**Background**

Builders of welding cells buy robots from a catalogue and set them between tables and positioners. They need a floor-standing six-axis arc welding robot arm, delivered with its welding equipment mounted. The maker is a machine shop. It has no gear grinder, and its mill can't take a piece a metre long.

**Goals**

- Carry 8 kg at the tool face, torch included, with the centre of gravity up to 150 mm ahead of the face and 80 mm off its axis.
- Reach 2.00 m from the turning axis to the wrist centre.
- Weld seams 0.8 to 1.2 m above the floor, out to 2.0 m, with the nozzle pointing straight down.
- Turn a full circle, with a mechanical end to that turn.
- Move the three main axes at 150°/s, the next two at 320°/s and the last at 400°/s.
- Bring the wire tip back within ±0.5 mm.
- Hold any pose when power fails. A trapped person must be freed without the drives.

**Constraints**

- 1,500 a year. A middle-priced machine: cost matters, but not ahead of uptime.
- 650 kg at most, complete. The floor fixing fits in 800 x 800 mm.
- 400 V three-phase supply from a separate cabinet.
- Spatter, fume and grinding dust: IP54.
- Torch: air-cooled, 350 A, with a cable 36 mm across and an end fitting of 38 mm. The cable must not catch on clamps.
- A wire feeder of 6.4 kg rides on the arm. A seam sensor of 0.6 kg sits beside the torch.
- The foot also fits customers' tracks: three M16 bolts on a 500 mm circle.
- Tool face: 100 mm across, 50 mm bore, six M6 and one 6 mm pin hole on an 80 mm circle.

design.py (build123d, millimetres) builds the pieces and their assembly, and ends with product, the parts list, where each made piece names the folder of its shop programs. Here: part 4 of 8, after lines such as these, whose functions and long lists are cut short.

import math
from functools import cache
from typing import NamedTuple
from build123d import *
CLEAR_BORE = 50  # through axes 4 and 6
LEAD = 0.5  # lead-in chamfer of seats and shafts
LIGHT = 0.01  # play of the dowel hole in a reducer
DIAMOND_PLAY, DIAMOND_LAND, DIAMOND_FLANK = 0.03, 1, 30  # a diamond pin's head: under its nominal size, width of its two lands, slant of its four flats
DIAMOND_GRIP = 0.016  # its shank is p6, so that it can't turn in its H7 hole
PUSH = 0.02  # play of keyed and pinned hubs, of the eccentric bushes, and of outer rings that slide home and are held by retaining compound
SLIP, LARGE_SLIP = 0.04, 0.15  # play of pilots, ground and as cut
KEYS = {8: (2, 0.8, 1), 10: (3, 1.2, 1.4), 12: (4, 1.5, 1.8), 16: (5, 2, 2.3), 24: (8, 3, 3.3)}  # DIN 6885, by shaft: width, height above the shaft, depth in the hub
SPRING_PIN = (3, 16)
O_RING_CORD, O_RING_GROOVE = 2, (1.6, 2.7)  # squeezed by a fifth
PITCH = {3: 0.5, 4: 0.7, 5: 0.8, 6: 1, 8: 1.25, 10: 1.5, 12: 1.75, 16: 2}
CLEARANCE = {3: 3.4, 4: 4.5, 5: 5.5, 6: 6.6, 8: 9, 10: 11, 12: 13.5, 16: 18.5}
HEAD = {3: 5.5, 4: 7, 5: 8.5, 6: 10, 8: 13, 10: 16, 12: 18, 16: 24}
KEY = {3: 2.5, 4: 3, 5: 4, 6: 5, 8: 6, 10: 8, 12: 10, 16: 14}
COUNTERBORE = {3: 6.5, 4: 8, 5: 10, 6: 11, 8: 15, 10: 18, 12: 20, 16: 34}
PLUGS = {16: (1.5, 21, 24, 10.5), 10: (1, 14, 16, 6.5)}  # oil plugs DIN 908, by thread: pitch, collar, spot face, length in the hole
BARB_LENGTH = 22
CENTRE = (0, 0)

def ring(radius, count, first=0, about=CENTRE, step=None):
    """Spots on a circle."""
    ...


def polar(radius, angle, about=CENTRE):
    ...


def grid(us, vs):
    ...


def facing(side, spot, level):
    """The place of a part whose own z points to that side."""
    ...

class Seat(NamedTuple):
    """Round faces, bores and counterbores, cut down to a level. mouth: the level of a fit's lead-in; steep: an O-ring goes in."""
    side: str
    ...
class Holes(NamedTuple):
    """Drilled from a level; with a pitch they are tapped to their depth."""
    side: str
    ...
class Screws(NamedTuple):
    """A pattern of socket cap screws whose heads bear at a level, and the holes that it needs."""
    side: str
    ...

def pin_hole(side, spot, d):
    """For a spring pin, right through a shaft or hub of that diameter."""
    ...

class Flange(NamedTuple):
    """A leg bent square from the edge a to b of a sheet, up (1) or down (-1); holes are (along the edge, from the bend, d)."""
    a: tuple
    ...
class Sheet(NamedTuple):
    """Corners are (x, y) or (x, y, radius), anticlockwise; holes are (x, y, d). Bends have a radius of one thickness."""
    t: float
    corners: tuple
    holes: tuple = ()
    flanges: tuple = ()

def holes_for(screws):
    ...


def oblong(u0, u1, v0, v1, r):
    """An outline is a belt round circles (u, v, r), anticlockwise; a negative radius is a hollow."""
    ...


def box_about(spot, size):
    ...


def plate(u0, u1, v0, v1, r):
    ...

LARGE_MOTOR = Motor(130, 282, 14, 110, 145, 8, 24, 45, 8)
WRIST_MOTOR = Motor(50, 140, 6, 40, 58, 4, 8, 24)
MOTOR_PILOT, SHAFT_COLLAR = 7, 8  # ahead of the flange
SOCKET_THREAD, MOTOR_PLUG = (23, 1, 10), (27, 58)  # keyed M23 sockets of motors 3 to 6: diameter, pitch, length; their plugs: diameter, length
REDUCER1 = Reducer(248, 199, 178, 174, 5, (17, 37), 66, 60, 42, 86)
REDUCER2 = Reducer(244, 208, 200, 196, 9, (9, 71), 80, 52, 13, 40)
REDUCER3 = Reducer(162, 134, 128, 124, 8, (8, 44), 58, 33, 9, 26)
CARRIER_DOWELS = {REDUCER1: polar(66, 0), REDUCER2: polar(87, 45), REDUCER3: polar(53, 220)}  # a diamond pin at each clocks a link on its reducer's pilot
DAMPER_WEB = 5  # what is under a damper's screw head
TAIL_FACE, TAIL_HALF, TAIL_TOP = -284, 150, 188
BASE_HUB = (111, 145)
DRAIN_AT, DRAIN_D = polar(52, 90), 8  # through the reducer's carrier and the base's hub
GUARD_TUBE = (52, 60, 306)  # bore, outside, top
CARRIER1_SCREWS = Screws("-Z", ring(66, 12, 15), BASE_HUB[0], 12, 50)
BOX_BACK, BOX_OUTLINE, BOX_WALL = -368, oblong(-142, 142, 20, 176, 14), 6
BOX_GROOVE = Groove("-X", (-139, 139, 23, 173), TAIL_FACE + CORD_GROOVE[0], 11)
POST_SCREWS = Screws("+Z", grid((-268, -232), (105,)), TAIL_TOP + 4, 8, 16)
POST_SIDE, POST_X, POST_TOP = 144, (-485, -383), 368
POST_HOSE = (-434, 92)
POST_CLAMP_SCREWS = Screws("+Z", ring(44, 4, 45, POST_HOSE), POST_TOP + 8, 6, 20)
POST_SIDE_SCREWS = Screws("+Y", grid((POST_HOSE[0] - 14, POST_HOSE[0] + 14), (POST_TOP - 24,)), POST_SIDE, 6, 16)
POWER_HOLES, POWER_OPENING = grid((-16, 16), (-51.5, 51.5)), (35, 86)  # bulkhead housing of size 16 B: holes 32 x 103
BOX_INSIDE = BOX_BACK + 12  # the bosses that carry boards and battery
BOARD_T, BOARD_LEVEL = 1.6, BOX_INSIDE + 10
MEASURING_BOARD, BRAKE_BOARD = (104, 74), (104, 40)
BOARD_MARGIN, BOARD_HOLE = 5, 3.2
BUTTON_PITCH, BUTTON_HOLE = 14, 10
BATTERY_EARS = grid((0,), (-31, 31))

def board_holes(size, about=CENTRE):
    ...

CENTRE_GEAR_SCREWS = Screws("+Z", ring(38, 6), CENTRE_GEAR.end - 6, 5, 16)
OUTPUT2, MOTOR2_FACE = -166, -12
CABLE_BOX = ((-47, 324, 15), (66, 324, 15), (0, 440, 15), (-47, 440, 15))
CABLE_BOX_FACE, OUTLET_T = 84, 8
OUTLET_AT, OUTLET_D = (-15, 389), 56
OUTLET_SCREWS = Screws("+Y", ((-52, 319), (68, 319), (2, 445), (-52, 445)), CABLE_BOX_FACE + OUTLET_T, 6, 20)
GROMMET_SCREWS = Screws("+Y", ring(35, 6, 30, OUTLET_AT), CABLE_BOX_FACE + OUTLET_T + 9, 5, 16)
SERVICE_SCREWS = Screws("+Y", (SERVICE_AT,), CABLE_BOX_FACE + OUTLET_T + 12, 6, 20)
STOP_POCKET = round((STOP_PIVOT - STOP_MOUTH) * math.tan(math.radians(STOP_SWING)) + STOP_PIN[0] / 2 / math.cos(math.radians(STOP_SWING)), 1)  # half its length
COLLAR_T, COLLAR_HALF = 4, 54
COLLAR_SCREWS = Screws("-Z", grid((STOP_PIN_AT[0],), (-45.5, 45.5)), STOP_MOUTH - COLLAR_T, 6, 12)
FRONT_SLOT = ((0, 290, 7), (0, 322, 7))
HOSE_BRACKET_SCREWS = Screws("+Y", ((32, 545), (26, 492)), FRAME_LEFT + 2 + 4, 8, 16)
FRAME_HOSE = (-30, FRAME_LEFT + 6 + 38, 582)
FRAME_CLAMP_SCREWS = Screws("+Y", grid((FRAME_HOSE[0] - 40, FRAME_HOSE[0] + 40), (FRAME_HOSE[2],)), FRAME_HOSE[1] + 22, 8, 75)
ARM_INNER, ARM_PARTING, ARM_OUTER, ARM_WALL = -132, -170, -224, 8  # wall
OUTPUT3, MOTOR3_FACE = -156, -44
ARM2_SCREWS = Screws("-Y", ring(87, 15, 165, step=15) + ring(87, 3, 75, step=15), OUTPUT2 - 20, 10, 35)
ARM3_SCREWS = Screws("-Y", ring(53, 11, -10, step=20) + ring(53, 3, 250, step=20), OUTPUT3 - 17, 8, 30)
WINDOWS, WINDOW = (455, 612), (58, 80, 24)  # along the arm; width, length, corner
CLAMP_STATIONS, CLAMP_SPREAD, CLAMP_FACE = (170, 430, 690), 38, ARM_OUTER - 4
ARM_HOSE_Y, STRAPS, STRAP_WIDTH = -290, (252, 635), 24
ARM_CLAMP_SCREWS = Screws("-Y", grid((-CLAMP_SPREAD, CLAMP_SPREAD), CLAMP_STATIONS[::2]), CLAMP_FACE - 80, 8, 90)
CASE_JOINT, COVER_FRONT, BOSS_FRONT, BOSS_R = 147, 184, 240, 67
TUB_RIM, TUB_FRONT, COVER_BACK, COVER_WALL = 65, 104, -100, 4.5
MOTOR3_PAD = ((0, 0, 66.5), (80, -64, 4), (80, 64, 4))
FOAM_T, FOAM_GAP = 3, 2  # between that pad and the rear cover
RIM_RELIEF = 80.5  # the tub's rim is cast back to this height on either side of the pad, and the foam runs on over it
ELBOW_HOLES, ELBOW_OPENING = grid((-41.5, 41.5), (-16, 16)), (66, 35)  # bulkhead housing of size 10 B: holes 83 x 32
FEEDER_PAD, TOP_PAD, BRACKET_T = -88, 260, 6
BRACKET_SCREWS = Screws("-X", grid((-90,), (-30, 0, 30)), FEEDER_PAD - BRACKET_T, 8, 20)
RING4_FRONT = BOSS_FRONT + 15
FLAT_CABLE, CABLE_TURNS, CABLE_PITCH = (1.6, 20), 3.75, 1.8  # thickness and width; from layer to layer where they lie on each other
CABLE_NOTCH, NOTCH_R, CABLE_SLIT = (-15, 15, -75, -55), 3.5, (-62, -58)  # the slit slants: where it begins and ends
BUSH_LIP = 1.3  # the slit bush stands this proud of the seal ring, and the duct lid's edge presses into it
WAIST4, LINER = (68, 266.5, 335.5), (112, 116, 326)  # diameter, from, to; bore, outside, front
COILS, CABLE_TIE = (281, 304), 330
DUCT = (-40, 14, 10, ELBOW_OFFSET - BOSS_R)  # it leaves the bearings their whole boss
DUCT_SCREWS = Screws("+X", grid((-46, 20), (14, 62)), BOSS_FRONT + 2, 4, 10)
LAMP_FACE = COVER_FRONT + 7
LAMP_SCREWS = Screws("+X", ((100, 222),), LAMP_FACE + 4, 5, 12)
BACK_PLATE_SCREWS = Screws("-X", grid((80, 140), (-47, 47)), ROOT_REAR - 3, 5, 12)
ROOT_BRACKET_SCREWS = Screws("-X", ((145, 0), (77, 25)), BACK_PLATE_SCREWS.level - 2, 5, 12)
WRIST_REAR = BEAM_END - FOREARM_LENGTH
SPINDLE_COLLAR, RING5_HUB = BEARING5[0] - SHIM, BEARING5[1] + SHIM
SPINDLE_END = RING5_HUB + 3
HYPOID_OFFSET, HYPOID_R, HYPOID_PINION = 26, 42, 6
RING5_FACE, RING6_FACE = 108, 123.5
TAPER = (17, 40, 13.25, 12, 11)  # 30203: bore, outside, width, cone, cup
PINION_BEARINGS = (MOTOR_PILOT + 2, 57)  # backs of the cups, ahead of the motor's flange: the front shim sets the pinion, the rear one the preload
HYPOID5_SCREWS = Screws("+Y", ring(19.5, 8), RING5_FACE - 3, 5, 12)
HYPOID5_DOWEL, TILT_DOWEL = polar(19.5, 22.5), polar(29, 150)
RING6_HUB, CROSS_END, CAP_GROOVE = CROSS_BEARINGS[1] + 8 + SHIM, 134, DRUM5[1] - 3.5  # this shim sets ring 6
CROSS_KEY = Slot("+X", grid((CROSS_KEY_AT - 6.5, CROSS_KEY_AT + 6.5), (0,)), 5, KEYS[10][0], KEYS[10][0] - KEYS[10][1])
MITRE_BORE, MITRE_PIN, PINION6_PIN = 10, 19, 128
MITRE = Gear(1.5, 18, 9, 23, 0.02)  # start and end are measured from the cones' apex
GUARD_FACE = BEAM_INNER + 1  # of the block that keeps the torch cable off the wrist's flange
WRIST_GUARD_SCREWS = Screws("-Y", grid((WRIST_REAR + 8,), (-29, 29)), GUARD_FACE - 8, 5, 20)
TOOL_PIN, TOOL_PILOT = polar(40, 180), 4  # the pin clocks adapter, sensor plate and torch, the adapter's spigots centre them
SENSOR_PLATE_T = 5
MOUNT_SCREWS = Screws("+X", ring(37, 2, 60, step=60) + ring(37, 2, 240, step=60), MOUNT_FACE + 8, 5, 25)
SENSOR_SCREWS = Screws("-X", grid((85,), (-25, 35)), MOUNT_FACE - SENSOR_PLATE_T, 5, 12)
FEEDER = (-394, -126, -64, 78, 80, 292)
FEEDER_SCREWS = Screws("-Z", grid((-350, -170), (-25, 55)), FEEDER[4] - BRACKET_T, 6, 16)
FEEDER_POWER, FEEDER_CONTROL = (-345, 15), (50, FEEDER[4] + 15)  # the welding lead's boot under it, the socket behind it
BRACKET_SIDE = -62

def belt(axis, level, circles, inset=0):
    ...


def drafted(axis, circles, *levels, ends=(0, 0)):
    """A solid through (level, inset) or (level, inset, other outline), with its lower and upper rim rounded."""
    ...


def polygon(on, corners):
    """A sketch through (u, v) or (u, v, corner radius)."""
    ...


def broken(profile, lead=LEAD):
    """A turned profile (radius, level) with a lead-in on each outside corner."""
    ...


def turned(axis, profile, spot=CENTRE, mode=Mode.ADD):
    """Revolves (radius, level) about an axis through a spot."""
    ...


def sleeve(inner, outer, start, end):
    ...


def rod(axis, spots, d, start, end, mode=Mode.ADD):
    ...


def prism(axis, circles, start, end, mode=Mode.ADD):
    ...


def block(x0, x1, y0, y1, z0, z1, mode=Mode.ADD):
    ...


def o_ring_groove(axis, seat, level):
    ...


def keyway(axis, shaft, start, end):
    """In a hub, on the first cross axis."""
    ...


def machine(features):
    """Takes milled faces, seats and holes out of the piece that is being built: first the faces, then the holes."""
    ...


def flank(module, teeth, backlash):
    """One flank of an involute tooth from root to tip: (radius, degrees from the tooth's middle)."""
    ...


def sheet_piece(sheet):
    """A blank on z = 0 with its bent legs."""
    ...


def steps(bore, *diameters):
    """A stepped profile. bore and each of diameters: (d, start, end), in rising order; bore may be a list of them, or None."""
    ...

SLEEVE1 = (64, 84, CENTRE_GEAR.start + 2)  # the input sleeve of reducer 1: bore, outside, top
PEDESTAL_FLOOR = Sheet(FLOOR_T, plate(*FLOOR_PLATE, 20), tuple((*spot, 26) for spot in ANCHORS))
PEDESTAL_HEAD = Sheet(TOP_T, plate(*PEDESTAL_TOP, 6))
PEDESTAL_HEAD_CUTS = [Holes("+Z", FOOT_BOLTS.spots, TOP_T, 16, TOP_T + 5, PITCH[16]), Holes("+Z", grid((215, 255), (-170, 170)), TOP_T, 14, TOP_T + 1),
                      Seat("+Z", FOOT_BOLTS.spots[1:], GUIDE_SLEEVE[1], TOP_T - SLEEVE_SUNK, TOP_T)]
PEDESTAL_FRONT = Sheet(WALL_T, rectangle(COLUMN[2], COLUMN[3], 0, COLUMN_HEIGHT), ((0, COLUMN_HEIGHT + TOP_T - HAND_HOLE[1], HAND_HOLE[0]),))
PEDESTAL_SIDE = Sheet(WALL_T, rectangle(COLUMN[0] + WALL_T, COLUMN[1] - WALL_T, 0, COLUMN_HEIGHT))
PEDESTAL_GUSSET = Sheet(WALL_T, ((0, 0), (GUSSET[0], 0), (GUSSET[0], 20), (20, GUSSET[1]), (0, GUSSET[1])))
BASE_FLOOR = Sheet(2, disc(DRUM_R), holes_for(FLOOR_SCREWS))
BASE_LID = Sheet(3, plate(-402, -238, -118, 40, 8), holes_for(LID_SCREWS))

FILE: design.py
POST_FOOT, POST_HEAD = TAIL_TOP + 8, POST_TOP - 8  # where the bends end
POST_HEEL = -410  # the foot runs on under the upright, and stiffens the low arm
HOSE_POST = Sheet(4, ((POST_X[0], POST_FOOT), (-212, POST_FOOT), (-212, POST_FOOT + 18, 8), (POST_X[1], POST_FOOT + 18, 16), (POST_X[1], POST_HEAD), (POST_X[0], POST_HEAD)), holes_for(POST_SIDE_SCREWS), (
    Flange((POST_HEEL, POST_FOOT), (-216, POST_FOOT), 1, 56, tuple((x - POST_HEEL, POST_SIDE - 8 - y, CLEARANCE[8]) for x, y in POST_SCREWS.spots)),
    Flange((POST_X[1], POST_HEAD), (POST_X[0], POST_HEAD), 1, 88,
           ((POST_X[1] - POST_HOSE[0], POST_SIDE - 8 - POST_HOSE[1], 56), *[(POST_X[1] - x, POST_SIDE - 8 - y, CLEARANCE[6]) for x, y in POST_CLAMP_SCREWS.spots]))))
HOSE_BRACKET = Sheet(4, ((12, 476, 10), (44, 476, 10), (48, 602, 8), (-84, 602, 8), (-84, 562, 8), (-10, 556, 14)), (*holes_for(HOSE_BRACKET_SCREWS), *holes_for(FRAME_CLAMP_SCREWS), (36, 590, 7)))
OUTLET_PLATE = Sheet(OUTLET_T, CABLE_BOX, ((*OUTLET_AT, OUTLET_D),))
OUTLET_CUTS = [Holes("+Z", screws.spots, OUTLET_T, screws.d, OUTLET_T + 3, PITCH[screws.d]) for screws in (GROMMET_SCREWS, SERVICE_SCREWS)]
OUTLET_CUTS += [Holes("+Z", OUTLET_SCREWS.spots, OUTLET_T, CLEARANCE[OUTLET_SCREWS.d], OUTLET_T + 1)]
COLLAR_GAP = math.ceil(STOP_POCKET) + 3
STOP_COLLAR = Sheet(COLLAR_T, ((156, -COLLAR_HALF, 3), (213, -COLLAR_HALF, 14), (213, COLLAR_HALF, 14), (156, COLLAR_HALF, 3), (156, COLLAR_GAP, 3), (197, COLLAR_GAP, 12),
                               (197, -COLLAR_GAP, 12), (156, -COLLAR_GAP, 3)), holes_for(COLLAR_SCREWS))
DUCT_LID = Sheet(2, ((DUCT[0] - 12, 0, 5), (DUCT[1] + 12, 0, 5), (DUCT[1] + 12, 86), (0, 82), (-22, 85.5), (-38, 93.5), (DUCT[0] - 12, 100)), holes_for(DUCT_SCREWS))
BACK_PLATE = Sheet(3, ((71, -55, 5), (138, -62, 12), (152, -40, 12), (152, 40, 12), (138, 62, 12), (71, 55, 5)), holes_for(BACK_PLATE_SCREWS) + holes_for(ROOT_BRACKET_SCREWS))
ROOT_BRACKET = Sheet(2, ((138, -7, 3), (152, -7, 3), (152, 32, 6), (70, 32, 3), (70, 18, 3), (138, 18, 4)), holes_for(ROOT_BRACKET_SCREWS))  # the calibration tool's seat for axis 4
SHELF, BRACKET_FRONT = FEEDER[4] - 2 * BRACKET_T, FEEDER_PAD - 2 * BRACKET_T  # where the bends begin
FEEDER_BRACKET = Sheet(BRACKET_T, ((BRACKET_FRONT, -48), (BRACKET_FRONT, 48), (-122, SHELF), (FEEDER[0] + 6, SHELF), (FEEDER[0] + 6, 20, 10), (-330, -48, 20)), ((-215, 0, 60), (-305, 5, 44)), (
    Flange((BRACKET_FRONT, -44), (BRACKET_FRONT, 44), 1, 36, tuple((z + 44, BRACKET_SIDE - 2 * BRACKET_T - y, CLEARANCE[8]) for y, z in BRACKET_SCREWS.spots)),
    Flange((-128, SHELF), (FEEDER[0] + 10, SHELF), -1, 131, tuple((-128 - x, y - BRACKET_SIDE - BRACKET_T, d) for x, y, d in (*holes_for(FEEDER_SCREWS), (*FEEDER_POWER, 44))))))
SENSOR_PLATE = Sheet(SENSOR_PLATE_T, ((0, 0, 48), (92, -35, 10), (92, 45, 10)), ((0, 0, CLEAR_BORE - 3), *holes_for(MOUNT_SCREWS), *holes_for(SENSOR_SCREWS)))
SENSOR_PLATE_CUTS = [Seat("+Z", (CENTRE,), CLEAR_BORE, -0.5, SENSOR_PLATE_T), Holes("+Z", (TOOL_PIN,), SENSOR_PLATE_T, 6.05, SENSOR_PLATE_T + 1, reamed=True)]
WRIST_GUARD = Sheet(GUARD_FACE - WRIST_GUARD_SCREWS.level, plate(WRIST_REAR + 0.5, WRIST_REAR + 15.5, -40, 40, 5))
WRIST_GUARD_HOLES = Holes("+Z", WRIST_GUARD_SCREWS.spots, WRIST_GUARD.t, CLEARANCE[WRIST_GUARD_SCREWS.d], WRIST_GUARD.t + 1)
BELTED = (BASE_FLOOR, OUTLET_PLATE, SENSOR_PLATE)  # their corners are circles that the outline runs round


def plate_piece(sheet, cuts=()):
    with BuildPart() as piece:
        if sheet in BELTED:
            prism("Z", sheet.corners, 0, sheet.t)
            for x, y, d in sheet.holes:
                rod("Z", ((x, y),), d, 0, sheet.t, Mode.SUBTRACT)
        else:
            add(sheet_piece(sheet))
        machine(cuts)
    return piece.part


def make_pedestal_floor():
    return plate_piece(PEDESTAL_FLOOR)


def make_pedestal_top():
    return plate_piece(PEDESTAL_HEAD, PEDESTAL_HEAD_CUTS)


def make_pedestal_front():
    return plate_piece(PEDESTAL_FRONT)


def make_pedestal_side():
    return plate_piece(PEDESTAL_SIDE)


def make_pedestal_gusset():
    return plate_piece(PEDESTAL_GUSSET)


def make_base_floor():
    return plate_piece(BASE_FLOOR)


def make_base_lid():
    return plate_piece(BASE_LID)


def make_hose_post():
    return plate_piece(HOSE_POST)


def make_hose_bracket():
    return plate_piece(HOSE_BRACKET)


def make_outlet_plate():
    return plate_piece(OUTLET_PLATE, OUTLET_CUTS)


def make_stop_collar():
    return plate_piece(STOP_COLLAR)


def make_duct_lid():
    return plate_piece(DUCT_LID)


def make_back_plate():
    return plate_piece(BACK_PLATE)


def make_root_bracket():
    return plate_piece(ROOT_BRACKET)


def make_feeder_bracket():
    return plate_piece(FEEDER_BRACKET)


def make_sensor_plate():
    return plate_piece(SENSOR_PLATE, SENSOR_PLATE_CUTS)


def make_wrist_guard():
    return plate_piece(WRIST_GUARD, [WRIST_GUARD_HOLES])


WINDOW_OUTLINE = oblong(-WINDOW[0] / 2, WINDOW[0] / 2, -WINDOW[1] / 2, WINDOW[1] / 2, WINDOW[2])
WINDOW_WALL, WINDOW_SKIRT, WINDOW_BARB = 2, 12, 0.5  # the barb snaps behind the arm's wall


def window_cover_outside():
    with BuildPart() as cover:
        add(drafted("Z", WINDOW_OUTLINE, (-WINDOW_SKIRT, 0.5), (-ARM_WALL - 1.2, -WINDOW_BARB), (-ARM_WALL - 0.4, 0.15), (0, 0)))
        add(drafted("Z", WINDOW_OUTLINE, (0, -2.5), (WINDOW_WALL, -2.45), ends=(0, 1)))
    return cover.part


def window_cover_inside():
    return drafted("Z", WINDOW_OUTLINE, (-WINDOW_SKIRT - 1, WINDOW_WALL - 0.15), (0, WINDOW_WALL + 0.1), ends=(0, 0.8))


def make_window_cover():
    with BuildPart() as cover:
        add(window_cover_outside())
        add(window_cover_inside(), mode=Mode.SUBTRACT)
    return cover.part


def bare_board(size):
    with BuildPart() as board:
        block(-size[0] / 2, size[0] / 2, -size[1] / 2, size[1] / 2, 0, BOARD_T)
        rod("Z", board_holes(size), BOARD_HOLE, 0, BOARD_T, Mode.SUBTRACT)
    return board.part


def make_measuring_board():
    return bare_board(MEASURING_BOARD)


def make_brake_board():
    return bare_board(BRAKE_BOARD)


# ================================================================ standard parts
@cache
def make_screw(d, length):
    """ISO 4762, class 12.9."""
    r, tip = HEAD[d] / 2, min(0.12 * d, 0.6)
    with BuildPart() as screw:
        turned("Z", ((0, -length), (d / 2 - tip, -length), (d / 2, tip - length), (d / 2, 0), (r, 0), (r, 0.9 * d), (0.9 * r, d), (0, d)))
        with BuildSketch(Plane.XY.offset(d)):
            RegularPolygon(KEY[d] / 2, 6, major_radius=False)
        extrude(amount=-0.55 * d, mode=Mode.SUBTRACT)
    return screw.part


@cache
def make_washer(bore, outside, t):
    with BuildPart() as washer:
        turned("Z", sleeve(bore, outside, 0, t))
    return washer.part


@cache
def make_lock_nut(d, flats, height, insert):
    """ISO 7040."""
    with BuildPart() as nut:
        with BuildSketch():
            RegularPolygon(flats / 2, 6, major_radius=False)
            Circle(d / 2, mode=Mode.SUBTRACT)
        extrude(amount=height)
        turned("Z", ((d / 2, height), (0.47 * flats, height), (0.4 * flats, height + insert), (d / 2, height + insert)))
    return nut.part


@cache
def make_dowel(d, length):
    with BuildPart() as dowel:
        turned("Z", broken(sleeve(0, d, 0, length)))
    return dowel.part


@cache
def make_diamond_pin(d, length):
    """The lower half is round and is pressed in; the upper half bears on two lands only."""
    r, half = (d - DIAMOND_PLAY) / 2, DIAMOND_LAND / 2
    slope = math.tan(math.radians(DIAMOND_FLANK))
    tip = math.sqrt(r ** 2 - half ** 2) + half / slope
    with BuildPart() as pin:
        turned("Z", broken(steps(None, (d + DIAMOND_GRIP, 0, length / 2), (2 * r, length / 2, length))))
        with BuildSketch(Plane.XY.offset(length / 2)):
            Circle(d)
            Polygon((tip * slope, 0), (0, tip), (-tip * slope, 0), (0, -tip), align=None, mode=Mode.SUBTRACT)
        extrude(amount=length / 2, mode=Mode.SUBTRACT)
    return pin.part


@cache
def make_standoff():
    with BuildPart() as standoff:
        with BuildSketch():
            RegularPolygon(5.5 / 2, 6, major_radius=False)
        extrude(amount=BOARD_LEVEL - BOX_INSIDE)
        rod("Z", (CENTRE,), 3, -6, 0)
        rod("Z", (CENTRE,), 3, 2.5, BOARD_LEVEL - BOX_INSIDE, Mode.SUBTRACT)
    return standoff.part


@cache
def make_oil_plug(d):
    """DIN 908 with its sealing ring."""
    _, collar, _, length = PLUGS[d]
    r, rim = d / 2, collar / 2
    with BuildPart() as plug:
        turned("Z", ((0, -length), (r - 0.6, -length), (r, 0.6 - length), (r, 0), (rim - 0.5, 0), (rim - 0.5, 1.5), (rim, 1.5), (rim, 4), (rim - 0.5, 4.5), (0, 4.5)))
        with BuildSketch(Plane.XY.offset(4.5)):
            RegularPolygon(d / 4, 6, major_radius=False)
        extrude(amount=-d / 2, mode=Mode.SUBTRACT)
    return plug.part


@cache
def make_hose_barb():
    """M10 x 1, for a hose of 6; the barb stands on z = 0."""
    with BuildPart() as barb:
        with BuildSketch():
            RegularPolygon(6.5, 6, major_radius=False)
        extrude(amount=5)
        turned("Z", ((0, -7), (5, -7), (5, 0), (3, 5), (3, 16), (3.6, 16), (2.8, BARB_LENGTH), (0, BARB_LENGTH)))
        rod("Z", (CENTRE,), 4.5, -7, BARB_LENGTH, Mode.SUBTRACT)
    return barb.part


@cache
def make_lifting_eye():
    """M8; its foot stands on z = 0, and the ring turns to the pull."""
    with BuildPart() as eye:
        turned("Z", ((0, -13), (3.4, -13), (4, -12.4), (4, 0), (12, 0), (12, 10), (0, 10)))
        with Locations(Pos(0, 0, 22) * Rot(90, 0, 0)):
            Torus(15, 4)
    return eye.part


def make_cross_key():
    """DIN 6885 A; it lies on z = 0."""
    with BuildPart() as key:
        with BuildSketch():
            SlotOverall(math.dist(*CROSS_KEY.spots) + CROSS_KEY.d, CROSS_KEY.d)
        extrude(amount=CROSS_KEY.d)
        chamfer(key.faces().filter_by(Axis.Z).edges(), 0.2)
    return key.part


@cache
def make_bush(bore, outside, length):
    """DIN 179 A."""
    with BuildPart() as bush:
        turned("Z", broken(sleeve(bore, outside, 0, length), 1))
    return bush.part

@cache
def make_ball_ring(bore, outside, width, inner):
    """One ring of a ball bearing; it is open, and the balls go with the outer one."""
    land = bore + 0.32 * (outside - bore)
    with BuildPart() as race:
        turned("Z", broken(sleeve(bore, land, 0, width) if inner else sleeve(land + 0.5, outside, 0, width), 0.3))
    return race.part


@cache
def make_angular_ring(bore, outside, width, inner):
    """One ring of an angular contact bearing; the balls are the slope between the two, and the inner ring takes thrust on z = 0."""
    low, high = (bore / 2 + share * (outside - bore) / 2 + (0 if inner else 0.1) for share in (0.32, 0.54))
    seat = (bore if inner else outside) / 2
    with BuildPart() as race:
        turned("Z", broken(((seat, 0), (high, 0), (high, 0.4 * width), (low, 0.6 * width), (low, width), (seat, width)), 0.3))
    return race.part


@cache
def make_taper_ring(inner):
    """Cone or cup of a taper roller bearing; the rollers go with the cone, and the cup's back lies on z = 0."""
    bore, outside, width, cone, cup = TAPER
    track = lambda z: outside / 2 - 4.3 + z * math.tan(math.radians(13))
    profile = (((bore / 2, width - cone), (track(width - cone) - 0.1, width - cone), (track(cup) - 0.1, cup), (12.5, width), (bore / 2, width)) if inner else
               ((track(0), 0), (outside / 2, 0), (outside / 2, cup), (track(cup), cup)))
    with BuildPart() as race:
        turned("Z", broken(profile))
    return race.part


@cache
def make_roller_ring(bore, outside, width, inner):
    """One ring of a crossed roller bearing; the rollers are a ridge on the inner one."""
    p, h, c = (bore + outside) / 4 - 0.4, 3.4, width / 2
    profile = (((bore / 2, 0), (p - 0.25, 0), (p - 0.25, c - h), (p + h - 0.25, c), (p - 0.25, c + h), (p - 0.25, width), (bore / 2, width)) if inner else
               ((p + 0.25, 0), (outside / 2, 0), (outside / 2, width), (p + 0.25, width), (p + 0.25, c + h), (p + h + 0.25, c), (p + 0.25, c - h)))
    with BuildPart() as race:
        turned("Z", broken(profile, 0.6))
    return race.part


@cache
def make_lip_seal(shaft, outside, width):
    """The air side lies on z = 0."""
    r, h = shaft / 2, (outside - shaft) / 2
    shape = ((0.93, 0), (1, 0.1), (1, 0.9), (0.93, 1), (0.76, 1), (0.72, 0.28), (0.3, 0.28), (0.36, 0.88), (0.23, 0.95), (0, 0.72), (0.2, 0.28), (0.22, 0))
    with BuildPart() as seal:
        turned("Z", [(r + a * h, b * width) for a, b in shape])
    return seal.part


@cache
def make_sealing_cap(d, width):
    with BuildPart() as cap:
        turned("Z", ((0, width), (0, width - 1.5), (d / 2 - 2, width - 1.5), (d / 2 - 2, 0), (d / 2 - 0.6, 0), (d / 2, 0.8), (d / 2, width), ))
    return cap.part


@cache
def make_o_ring(bore):
    with BuildPart() as o_ring:
        Torus((bore + O_RING_CORD) / 2, O_RING_CORD / 2)
    return o_ring.part


def make_box_cord():
    path = belt("X", BOX_GROOVE.level - O_RING_CORD / 2, oblong(*BOX_GROOVE.box, BOX_GROOVE.r)).wire()
    with BuildPart() as cord:
        with BuildSketch(Plane(path @ 0, z_dir=path % 0)) as section:
            Circle(O_RING_CORD / 2)
        sweep(section.sketch, path)
    return cord.part


def make_foam_strip():
    """Round the pad of motor 3; both ends are folded outward along the tub's rim, and crease there."""
    width, crease, floor = 6, 1.2, TUB_RIM + FOAM_GAP
    with BuildPart() as strip:
        extrude(belt("Y", MOTOR3_FACE, MOTOR3_PAD, -FOAM_T), width, dir=(0, -1, 0))
        block(floor - FOAM_T, floor, MOTOR3_FACE - width, MOTOR3_FACE, -RIM_RELIEF, RIM_RELIEF)
        extrude(belt("Y", MOTOR3_FACE, MOTOR3_PAD), width, dir=(0, -1, 0), mode=Mode.SUBTRACT)
        block(floor, 100, -60, 0, -80, 80, Mode.SUBTRACT)
        folds = strip.edges().filter_by(Axis.Y).filter_by_position(Axis.X, floor - FOAM_T - 0.1, TUB_RIM).sort_by(Axis.Z)[1:-1]
        rod("Y", [(fold.center().X, fold.center().Z) for fold in folds], crease, MOTOR3_FACE - width, MOTOR3_FACE, Mode.SUBTRACT)
    return strip.part


def make_cable_bush():
    with BuildPart() as bush:
        prism("X", oblong(*CABLE_NOTCH, NOTCH_R), BOSS_FRONT, RING4_FRONT)
        rod("X", (CENTRE,), 2 * (BOSS_R + BUSH_LIP), BOSS_FRONT, RING4_FRONT, Mode.INTERSECT)
        slits = [oblong(*box_about((0, z), (FLAT_CABLE[1], 2 * CABLE_PITCH + 0.6)), 1) for z in CABLE_SLIT]
        add(drafted("X", None, (BOSS_FRONT, 0, slits[0]), (RING4_FRONT, 0, slits[1])), mode=Mode.SUBTRACT)
    return bush.part


def make_cable_tie():
    """Round the shaft's waist and the two flat cables that lie on it."""
    r = WAIST4[0] / 2
    path = ((0, 0, r), *[(*polar(r + CABLE_PITCH + 1, angle), 2.5) for angle in (-15, 15)])
    with BuildPart() as tie:
        for inset, mode in ((-1.3, Mode.ADD), (0, Mode.SUBTRACT)):
            extrude(belt("X", CABLE_TIE - 2.4, path, inset), 4.8, dir=(1, 0, 0), mode=mode)
        block(CABLE_TIE - 4, CABLE_TIE + 4, -r - 6, -r - 0.5, -4, 4)
    return tie.part


def make_slot_plug():
    """It lies 2 under the frame's slanted front."""
    with BuildPart() as plug:
        prism("X", FRONT_SLOT, 220, 260)
        extrude(polygon(Plane.XZ, ((228, 280), (234, 280), (248, 332), (242, 332))), 10, both=True, mode=Mode.INTERSECT)
    return plug.part


@cache
def make_set_screw(d, length):
    """ISO 4026."""
    with BuildPart() as screw:
        turned("Z", ((0, -length), (d / 2 - 0.6, -length), (d / 2, 0.6 - length), (d / 2, 0), (0, 0)))
        with BuildSketch():
            RegularPolygon(d / 4, 6, major_radius=False)
        extrude(amount=-d / 2, mode=Mode.SUBTRACT)
    return screw.part


def make_ring_terminal():
    """For M6 and 4 to 6 mm2; the wire leaves along +x."""
    with BuildPart() as terminal:
        rod("Z", (CENTRE,), 12, 0, 1)
        block(0, 13, -2.4, 2.4, 0, 1)
        rod("X", ((0, 2.8),), 6.7, 12.5, 26.5)
        rod("Z", (CENTRE,), 6.4, 0, 1, Mode.SUBTRACT)
    return terminal.part


# ================================================================ servo motors: the flange lies on z = 0, the shaft points to +z
def motor_levels(motor):
    """Where the winding ends, the brake ends and the resolver ends."""
    return tuple(-f * motor.length for f in (0.62, 0.78, 0.88))


GLAND_LEVEL, GLAND_SPREAD = 0.88, 15


def motor_socket(motor):
    """The place of the plug: behind a wrist motor, and beside the two larger ones, on an angle socket."""
    if motor is WRIST_MOTOR:
        return facing("-Z", CENTRE, -motor.length - 3)
    return facing("+Z", (-motor.square / 2 - 16, 0), 30 - motor.length)


@cache
def make_motor_stator(motor):
    a, corner = motor.square / 2, motor.square * 0.075
    outline = [(sx * u, sy * v) for sx, sy, flip in ((1, 1, 1), (-1, 1, -1), (-1, -1, 1), (1, -1, -1)) for u, v in ((a, a - corner), (a - corner, a))[::flip]]
    winding, brake, resolver = motor_levels(motor)
    cap, reach, r = -0.75 * motor.length, motor.circle / 2, HEAD[motor.screw] / 2 + 1.5
    flute = drafted("Z", ((reach, 0, r), (reach + 30, 0, r + 21)), (-motor.length - 1, 0), (-motor.flange, 0))
    with BuildPart() as stator:
        extrude(polygon(Plane.XY, outline), motor.length, dir=(0, 0, -1))
        with PolarLocations(0, 4):  # the corners are cut back for the screws
            with Locations(Rot(0, 0, 45)):
                add(flute, mode=Mode.SUBTRACT)
        turned("Z", broken(sleeve(0, motor.pilot - SLIP, 0, MOTOR_PILOT)))
        o_ring_groove("Z", motor.pilot, MOTOR_PILOT / 2)
        rod("Z", ring(motor.circle / 2, 4, 45), CLEARANCE[motor.screw], -motor.flange, 0, Mode.SUBTRACT)
        turned("Z", ((0, 8), (motor.shaft / 2 + 3.1, 8), (motor.shaft / 2 + 3.1, -motor.flange - 8), (0.5 * a, -motor.flange - 8), (0.5 * a, winding), (0.75 * a, winding), (0.75 * a, brake),
                     (0.45 * a, brake), (0.45 * a, resolver), (0.75 * a, resolver), (0.75 * a, 4 - motor.length), (0, 4 - motor.length)), mode=Mode.SUBTRACT)
        if motor is LARGE_MOTOR:  # cooling grooves, the seam of the terminal box and its two glands
            with PolarLocations(0, 4):
                with Locations(*[(a, 9 * k, (cap - motor.flange) / 2) for k in range(-3, 4)]):
                    Box(5, 3, -cap - motor.flange - 24, mode=Mode.SUBTRACT)
                with Locations((a, 0, cap), (a, 0, 5 - motor.length)):
                    Box(2, motor.square, 1.2, mode=Mode.SUBTRACT)
            rod("Z", ring(a + 3, 4, 29) + ring(a + 3, 4, 61), 7, -motor.length - 2, -motor.length)  # the lid's screws
            level = -GLAND_LEVEL * motor.length
            prism("X", ((-GLAND_SPREAD, level, 16), (GLAND_SPREAD, level, 16)), a - 1, a + 5)
            rod("X", grid((-GLAND_SPREAD, GLAND_SPREAD), (level,)), 19, a, a + 20)
            rod("X", grid((0,), (level - 11, level + 11)), 7, a, a + 8)  # the gland plate's screws
        else:
            if motor is WRIST_MOTOR:
                block(-13, 13, -13, 13, -motor.length - 3, -motor.length)
            else:
                prism("Z", ((-a - 16, 0, 13), (-a - 11, 0, 13)), 4 - motor.length, 30 - motor.length)
                block(-a - 11, -a, -13, 13, 4 - motor.length, 30 - motor.length)
            with Locations(motor_socket(motor)):
                Cylinder(SOCKET_THREAD[0] / 2, SOCKET_THREAD[2], align=(Align.CENTER, Align.CENTER, Align.MIN))
    return stator.part


@cache
def make_motor_plug():
    r, length = MOTOR_PLUG[0] / 2, MOTOR_PLUG[1]
    with BuildPart() as plug:
        turned("Z", broken(steps([(SOCKET_THREAD[0], 1, SOCKET_THREAD[2]), (0, SOCKET_THREAD[2], length)], (2 * r, 1, 20), (2 * r - 3, 20, length - 14), (2 * r - 6, length - 14, length))))
    return plug.part


@cache
def make_motor_rotor(motor):
    a, r = motor.square / 2, motor.shaft / 2
    winding, brake, resolver = motor_levels(motor)
    front = -motor.flange - 9
    with BuildPart() as rotor:
        turned("Z", ((0, resolver), (r, resolver), (r, winding + 1), (0.5 * a - 0.6, winding + 1), (0.5 * a - 0.6, front), (r + 3, front), (r + 3, SHAFT_COLLAR), (r, SHAFT_COLLAR),
                     (r, motor.shaft_length - LEAD), (r - LEAD, motor.shaft_length), (0, motor.shaft_length)))
        width, high, _ = KEYS[motor.shaft]
        block(r - 2, r + high, 0.01 - width / 2, width / 2 - 0.01, SHAFT_COLLAR + 3, motor.shaft_length - 2)
        if motor.end_thread:
            rod("Z", (CENTRE,), motor.end_thread, motor.shaft_length - 22, motor.shaft_length, Mode.SUBTRACT)
    return rotor.part


@cache
def make_motor_brake(motor):
    winding, brake, _ = motor_levels(motor)
    with BuildPart() as magnet:
        turned("Z", sleeve(motor.shaft + 0.6, 0.75 * motor.square, brake, winding))
        turned("Z", sleeve(0.6 * motor.square, motor.square, winding - 6, winding - 3), mode=Mode.SUBTRACT)
    return magnet.part


@cache
def make_motor_resolver(motor):
    _, brake, resolver = motor_levels(motor)
    with BuildPart() as coil:
        turned("Z", sleeve(motor.shaft + 0.6, 0.45 * motor.square, resolver, brake - 2))
    return coil.part


# ================================================================ cycloidal reducers: the output face lies on z = 0; teeth, ring pins and the output seal are not drawn
ECCENTRIC, PLANET_T, RACE = 1.5, 8, 11
OUTPUT_RINGS = {REDUCER1: 59, REDUCER2: 140, REDUCER3: 80}  # O-rings: round the guard tube, and on the output face inside the screws


def reducer_levels(unit):
    """The carrier's head, the start and the end of the two discs."""
    return unit.length * 0.3, unit.length * 0.46, unit.length * 0.8


def posts(unit):
    """The carrier's three posts between the cranks: spots and diameter."""
    inner, outer = unit.hollow / 2, unit.bore / 2 - RACE
    return ring((inner + outer) / 2 + 1, 3, 60), min(outer - inner - 12, 34)


def crank_d(unit):
    return min(2 * (unit.cranks - unit.hollow / 2) - 14, 26)


@cache
def make_reducer_case(unit, screws, output):
    with BuildPart() as case:
        low, high = unit.flange
        nose = ((unit.pilot / 2, unit.case), (unit.pilot / 2, low)) if unit.case < low else ()
        turned("Z", broken(((unit.bore / 2, unit.case), *nose, (unit.d / 2, low), (unit.d / 2, high), ((unit.pilot - SLIP) / 2, high), ((unit.pilot - SLIP) / 2, unit.length), (unit.bore / 2, unit.length))))
        o_ring_groove("Z", unit.pilot, high + 4.5)
        rod("Z", screws.spots, CLEARANCE[screws.d], low, high, Mode.SUBTRACT)
        if screws.level - output > low:
            rod("Z", screws.spots, COUNTERBORE[screws.d], low, screws.level - output, Mode.SUBTRACT)
        if unit is REDUCER2:  # its own sunk plug
            with BuildSketch(Plane((*polar(unit.d / 2 - 3, 54), (low + high) / 2), z_dir=(*polar(1, 54), 0))):
                Circle(10)
                Circle(7.5, mode=Mode.SUBTRACT)
                RegularPolygon(3, 6, major_radius=False)
            extrude(amount=4, mode=Mode.SUBTRACT)
    return case.part


@cache
def make_reducer_carrier(unit, holes):
    head, start, end = reducer_levels(unit)
    seat = unit.bore - 2 * RACE
    with BuildPart() as carrier:
        turned("Z", broken(steps((GUARD_TUBE[1] + 0.5 if unit is REDUCER1 else unit.hollow, 0, start), (unit.output - SLIP, 0, head), (seat, head, start))))
        turned("Z", sleeve(unit.hollow, seat, end, unit.length))
        rod("Z", posts(unit)[0], posts(unit)[1], start, end)
        rod("Z", ring(unit.cranks, 3), crank_d(unit) - 6, start - 6, unit.length, Mode.SUBTRACT)
        rod("Z", holes.spots, holes.d, 0, holes.depth, Mode.SUBTRACT)
        u, v = CARRIER_DOWELS[unit]
        rod("Z", ((u, v if unit is REDUCER1 else -v),), 6 + LIGHT, 0, 11, Mode.SUBTRACT)
        if unit is REDUCER1:  # the drain, and the bearing of the input sleeve
            rod("Z", (DRAIN_AT,), DRAIN_D, 0, start, Mode.SUBTRACT)
            rod("Y", ((DRAIN_AT[0], 12),), 5, DRAIN_AT[1], unit.output / 2, Mode.SUBTRACT)
            turned("Z", ((0, start - 12.2), (46.1, start - 12.2), (46.1, start - 5.8), (42.1, start - 5.8), (42.1, start), (0, start)), mode=Mode.SUBTRACT)
            turned("Z", sleeve(0, OUTPUT_RINGS[unit] + 2 * O_RING_CORD, 4.5 - O_RING_GROOVE[1] / 2, 4.5 + O_RING_GROOVE[1] / 2), mode=Mode.SUBTRACT)
        else:
            middle = OUTPUT_RINGS[unit] + O_RING_CORD
            turned("Z", sleeve(middle - O_RING_GROOVE[1], middle + O_RING_GROOVE[1], 0, O_RING_GROOVE[0]), mode=Mode.SUBTRACT)
    return carrier.part


@cache
def make_main_bearing(unit):
    head, start, _ = reducer_levels(unit)
    with BuildPart() as bearing:
        turned("Z", broken(sleeve(unit.bore - 2 * RACE, unit.bore - 0.1, 0, start - head), 2))
    return bearing.part


@cache
def make_cycloid_disc(unit):
    _, start, end = reducer_levels(unit)
    with BuildPart() as wheel:
        with BuildSketch():
            Circle(unit.bore / 2 - ECCENTRIC - 0.2)
            Circle(unit.hollow / 2 + ECCENTRIC, mode=Mode.SUBTRACT)
            with Locations(*ring(unit.cranks, 3)):
                Circle(crank_d(unit) / 2, mode=Mode.SUBTRACT)
            with Locations(*posts(unit)[0]):
                Circle(posts(unit)[1] / 2 + ECCENTRIC + 0.5, mode=Mode.SUBTRACT)
        extrude(amount=(end - start) / 2 - 1)
    return wheel.part


@cache
def make_crank(unit):
    _, start, end = reducer_levels(unit)
    with BuildPart() as crank:
        rod("Z", (CENTRE,), crank_d(unit) - 6, start - 6, unit.length + 1)
        rod("Z", ((ECCENTRIC, 0),), crank_d(unit), start, (start + end) / 2)
        rod("Z", ((-ECCENTRIC, 0),), crank_d(unit), (start + end) / 2, end)
        rod("Z", (CENTRE,), 2 * (unit.cranks - unit.sun) - 0.6, unit.length + 1, unit.length + PLANET_T)
    return crank.part


@cache
def make_input_gear(unit, motor, face):
    """face: the motor's flange, from the output face."""
    end = face - motor.shaft_length
    with BuildPart() as gear:
        turned("Z", steps([(CLEARANCE[motor.end_thread], unit.length, end - 0.5), (motor.shaft + PUSH, end - 0.5, face - SHAFT_COLLAR)],
                          (2 * unit.sun, unit.length, unit.length + PLANET_T + 2), (1.6 * motor.shaft, unit.length + PLANET_T + 2, face - SHAFT_COLLAR)))
        keyway("Z", motor.shaft, end, face)
    return gear.part


def make_input_sleeve():
    with BuildPart() as gear:
        start, top = reducer_levels(REDUCER1)[1] - 12, SLEEVE1[2] - BASE_HUB[1]
        turned("Z", broken(steps((SLEEVE1[0], start, top), (92, start, start + 6), (SLEEVE1[1], start + 6, top))))
        rod("Z", CENTRE_GEAR_SCREWS.spots, CENTRE_GEAR_SCREWS.d, top - 14, top, Mode.SUBTRACT)
    return gear.part


CARRIER_HOLES = {unit: Holes("-Z", tuple((u, way * v) for u, v in screws.spots), 0, screws.d, screws.length - abs(screws.level - face) + 2, PITCH[screws.d])
                 for unit, screws, face, way in ((REDUCER1, CARRIER1_SCREWS, BASE_HUB[1], 1), (REDUCER2, ARM2_SCREWS, OUTPUT2, -1), (REDUCER3, ARM3_SCREWS, OUTPUT3, -1))}
DRAW_SCREW2 = Screws("-Y", (CENTRE,), OUTPUT2 + REDUCER2.length, 8, 45)
DRAW_SCREW3 = Screws("-Y", (CENTRE,), OUTPUT3 + REDUCER3.length, 5, 30)


# ================================================================ the wrist's bought gears, bored, keyed and cross-drilled to order; the hypoid teeth are not drawn
def make_hypoid_ring5():
    web = SPINDLE_END
    with BuildPart() as wheel:
        turned("Y", steps([(50 + SLIP, RING5_HUB, web), (23, web, HYPOID5_SCREWS.level), (58, HYPOID5_SCREWS.level, RING5_FACE)], (60, RING5_HUB, 101), (2 * HYPOID_R, 101, RING5_FACE)))
        rod("Y", HYPOID5_SCREWS.spots, CLEARANCE[5], web, RING5_FACE, Mode.SUBTRACT)
        rod("Y", (HYPOID5_DOWEL,), 4, web, RING5_FACE, Mode.SUBTRACT)
    return wheel.part


def make_hypoid_ring6():
    with BuildPart() as wheel:
        bore, back, hub = MITRE_BORE / 2, RING6_FACE + 7.5, 10.5
        turned("Y", ((bore, RING6_HUB), (hub, RING6_HUB), (hub, 116), (13, 116), (13, RING6_FACE + 3), (29, RING6_FACE + 3), (29, RING6_FACE), (HYPOID_R, RING6_FACE), (HYPOID_R, back),
                     (hub, back), (hub, CROSS_END), (bore, CROSS_END)))
        keyway("Y", MITRE_BORE, RING6_HUB, CROSS_END)
    return wheel.part


@cache
def make_hypoid_pinion():
    """From the motor's flange along z."""
    (rear, front), bore, floor = PINION_BEARINGS, (WRIST_MOTOR.shaft + PUSH) / 2, WRIST_MOTOR.shaft_length + 2
    seat, collar = TAPER[0] / 2, (rear + TAPER[2], front - TAPER[2])
    with BuildPart() as pinion:
        turned("Z", ((0, floor), (bore, floor), (bore, rear), (seat, rear), (seat, collar[0]), (11, collar[0]), (11, collar[1]), (seat, collar[1]), (seat, front),
                     (HYPOID_PINION, front), (HYPOID_PINION, -WRIST_REAR - 20), (HYPOID_PINION - 1, -WRIST_REAR - 15), (0, -WRIST_REAR - 15)))
        keyway("Z", WRIST_MOTOR.shaft, rear, floor)
    return pinion.part


@cache
def make_mitre_gear():
    """The cones' apex is the origin; one tooth stands on +x."""
    r, m, slant = MITRE.r, MITRE.module, math.sqrt(0.5)
    on_cone = lambda height, f: ((r + height * slant) * f, (r - height * slant) * f)
    small = 0.7
    side = flank(m, MITRE.teeth / slant, MITRE.backlash)
    side = [(radius - r / slant, 180 / MITRE.teeth - angle / slant) for radius, angle in side]
    side = side[:1] + side[2:-1] + [(side[-1][0] * 1.2, side[-1][1] + 0.9)]
    gap = [(on_cone(height, 1), way * angle) for way in (1, -1) for height, angle in side[::way]]
    with BuildPart() as gear:
        bore, hub = MITRE_BORE / 2, SPRING_PIN[1] / 2
        turned("Z", ((bore, MITRE.start + 2), on_cone(-1.4 * m, small), on_cone(m, small), on_cone(m, 1), on_cone(-1.6 * m, 1), (hub, on_cone(-1.6 * m, 1)[1]), (hub, MITRE.end), (bore, MITRE.end)))
        machine([pin_hole("+X", (0, MITRE_PIN), 2 * hub)])
        wires = [Wire.make_polygon([(*polar(radius * f, angle + 180 / MITRE.teeth), z * f) for (radius, z), angle in gap]) for f in (small - 0.05, 1.05)]
        with PolarLocations(0, MITRE.teeth):
            add(Solid.make_loft(wires, ruled=True), mode=Mode.SUBTRACT)
    return gear.part


# ================================================================ electrics, clamps and welding equipment, bought
def make_power_socket():
    """A heavy rectangular socket on z = 0, for the floor cable's hood."""
    with BuildPart() as socket:
        prism("Z", oblong(-22, 22, -58, 58, 4), 0, 5)
        prism("Z", oblong(-21, 21, -46, 46, 5), 5, 28)
        prism("Z", oblong(-17, 17, -41, 41, 6), -14, 0)
        rod("Z", POWER_HOLES, CLEARANCE[4], 0, 5, Mode.SUBTRACT)
    return socket.part


def make_power_plug():
    with BuildPart() as hood:
        add(drafted("Z", oblong(-21, 21, -46, 46, 5), (28, 0), (92, 2), ends=(0, 2)))
        rod("Z", (CENTRE,), 32, 92, 118)
    return hood.part


def make_signal_socket():
    with BuildPart() as socket:
        prism("Z", oblong(-19, 19, -19, 19, 3), 0, 3)
        turned("Z", steps([(20, 8, 22)], (27.6, -14, 0), (29, 0, 22))[:4] + ((10, 22), (10, 8), (0, 8), (0, -14)))
        rod("Z", grid((-15, 15), (-15, 15)), CLEARANCE[3], 0, 3, Mode.SUBTRACT)
    return socket.part


def make_elbow_socket():
    with BuildPart() as socket:
        prism("Z", oblong(-46.5, 46.5, -21.5, 21.5, 4), 0, 5)
        prism("Z", oblong(-36.5, 36.5, -21, 21, 5), 5, 28)
        prism("Z", oblong(-32, 32, -17, 17, 7), -16, 0)
        rod("Z", ELBOW_HOLES, CLEARANCE[4], 0, 5, Mode.SUBTRACT)
    return socket.part


HOOD_GLANDS = 53


def make_elbow_plug():
    with BuildPart() as hood:
        add(drafted("Z", oblong(-37, 37, -24, 24, 5), (28, 0), (116, 2), ends=(0, 2)))
        rod("X", grid((0,), (70, 98)), 22, -HOOD_GLANDS, -33)
    return hood.part


@cache
def make_brake_button():
    """Stands on the board, and reaches through the wall of the connector box."""
    wall, r = BOARD_LEVEL - BOX_BACK, BUTTON_HOLE / 2 - 0.1
    with BuildPart() as button:
        turned("Z", ((0, 0), (r, 0), (r, wall), (r - 0.5, wall + 0.5), (3.5, wall + 0.5), (3.5, wall + 3, 1), (0, wall + 3)))
    return button.part


def make_battery():
    with BuildPart() as battery:
        prism("Z", oblong(-9, 9, -37, 37, 3), 0, 2)
        prism("Z", oblong(-9, 9, -26, 26, 3), 2, 20)
        rod("Z", BATTERY_EARS, CLEARANCE[3], 0, 2, Mode.SUBTRACT)
    return battery.part


OUTLET_WAYS = ((-13, 9, 11), (0, 16, 8), (13, 9, 11), (15, -6, 8), (2, -13, 14), (-13, -8, 11))  # u, v, cable


def make_grommet():
    with BuildPart() as grommet:
        turned("Y", broken(steps(None, (OUTLET_D - 0.4, CABLE_BOX_FACE, CABLE_BOX_FACE + OUTLET_T), (82, CABLE_BOX_FACE + OUTLET_T, GROMMET_SCREWS.level), (54, GROMMET_SCREWS.level, GROMMET_SCREWS.level + 6))))
        rod("Y", GROMMET_SCREWS.about([-c for c in OUTLET_AT]).spots, CLEARANCE[5], CABLE_BOX_FACE, GROMMET_SCREWS.level, Mode.SUBTRACT)
        for u, v, d in OUTLET_WAYS:
            rod("Y", ((u, v),), d + 0.5, CABLE_BOX_FACE, GROMMET_SCREWS.level + 6, Mode.SUBTRACT)
    return grommet.part


HOSE_D, BUNDLE_D, TORCH_CABLE_D = 60, 56, 36
HARNESS_WAYS = ((17, -240, 14), (-17, -240, 11))  # on the lower arm: x, y, cable


def make_post_clamp():
    with BuildPart() as clamp:
        prism("Z", oblong(-39, 39, -39, 39, 7), 0, 8)
        rod("Z", (CENTRE,), HOSE_D + 10, 8, 30)
        prism("Y", ((-41, 23, 6), (41, 23, 6)), -6, 6)  # the ears of its clasp
        rod("Y", grid((-41, 41), (23,)), 5, -6, 6, Mode.SUBTRACT)
        rod("Z", (CENTRE,), HOSE_D + 0.5, 0, 30, Mode.SUBTRACT)
        rod("Z", ring(44, 4, 45), CLEARANCE[6], 0, 8, Mode.SUBTRACT)
    return clamp.part


def make_frame_clamp():
    """About the hose's middle."""
    with BuildPart() as clamp:
        prism("Z", ((-44, -34, 4), (44, -34, 4), (44, 20, 4), (0, 0, 39), (-44, 20, 4)), -14, 14)
        rod("Z", (CENTRE,), HOSE_D + 9, -28, 28)
        rod("Z", (CENTRE,), HOSE_D + 0.5, -28, 28, Mode.SUBTRACT)
        for side in (1, -1):
            block(side * 40 - 9, side * 40 + 9, FRAME_CLAMP_SCREWS.level - FRAME_HOSE[1], 45, -9, 9, Mode.SUBTRACT)
        rod("Y", grid((-40, 40), (0,)), CLEARANCE[8], -40, 40, Mode.SUBTRACT)
    return clamp.part


@cache
def make_arm_clamp():
    top = ARM_CLAMP_SCREWS.level
    with BuildPart() as clamp:
        prism("Z", ((-44, top + 4, 4), (0, ARM_HOSE_Y, 36), (44, top + 4, 4), (44, CLAMP_FACE - 4, 4), (-44, CLAMP_FACE - 4, 4)), -15, 15)
        for side in (1, -1):
            block(side * CLAMP_SPREAD - 8, side * CLAMP_SPREAD + 8, top - 20, top, -9, 9, Mode.SUBTRACT)
        rod("Y", grid((-CLAMP_SPREAD, CLAMP_SPREAD), (0,)), CLEARANCE[8], top, CLAMP_FACE, Mode.SUBTRACT)
        for x, y, d in ((0, ARM_HOSE_Y, BUNDLE_D), *HARNESS_WAYS):
            rod("Z", ((x, y),), d + 0.5, -15, 15, Mode.SUBTRACT)
    return clamp.part


@cache
def make_damper(half_u, half_v, height, screw, bevel):
    """Under the head of its screw."""
    with BuildPart() as damper:
        add(drafted("Z", oblong(-half_u, half_u, -half_v, half_v, 7), (-DAMPER_WEB, 0), (height - DAMPER_WEB - 2 * bevel, 0), (height - DAMPER_WEB, bevel)))
        rod("Z", (CENTRE,), CLEARANCE[screw], -DAMPER_WEB, 0, Mode.SUBTRACT)
        rod("Z", (CENTRE,), HEAD[screw] + 3, 0, height, Mode.SUBTRACT)
    return damper.part


def make_signal_lamp():
    """On its screw's axis; the lamp stands ahead of the gear case."""
    x = LAMP_FACE
    with BuildPart() as lamp:
        prism("X", ((0, 0, 9), (0, 48, 9)), x, x + 4)
        block(x, x + 30, -9, 9, 48, 56)
        turned("Z", ((0, 46), (8, 46), (8, 58), (13, 60), (13, 72), (14, 72), (14, 118, 5), (0, 120)), (x + 22, 0))
        rod("X", (CENTRE,), CLEARANCE[LAMP_SCREWS.d], x, x + 4, Mode.SUBTRACT)
    return lamp.part
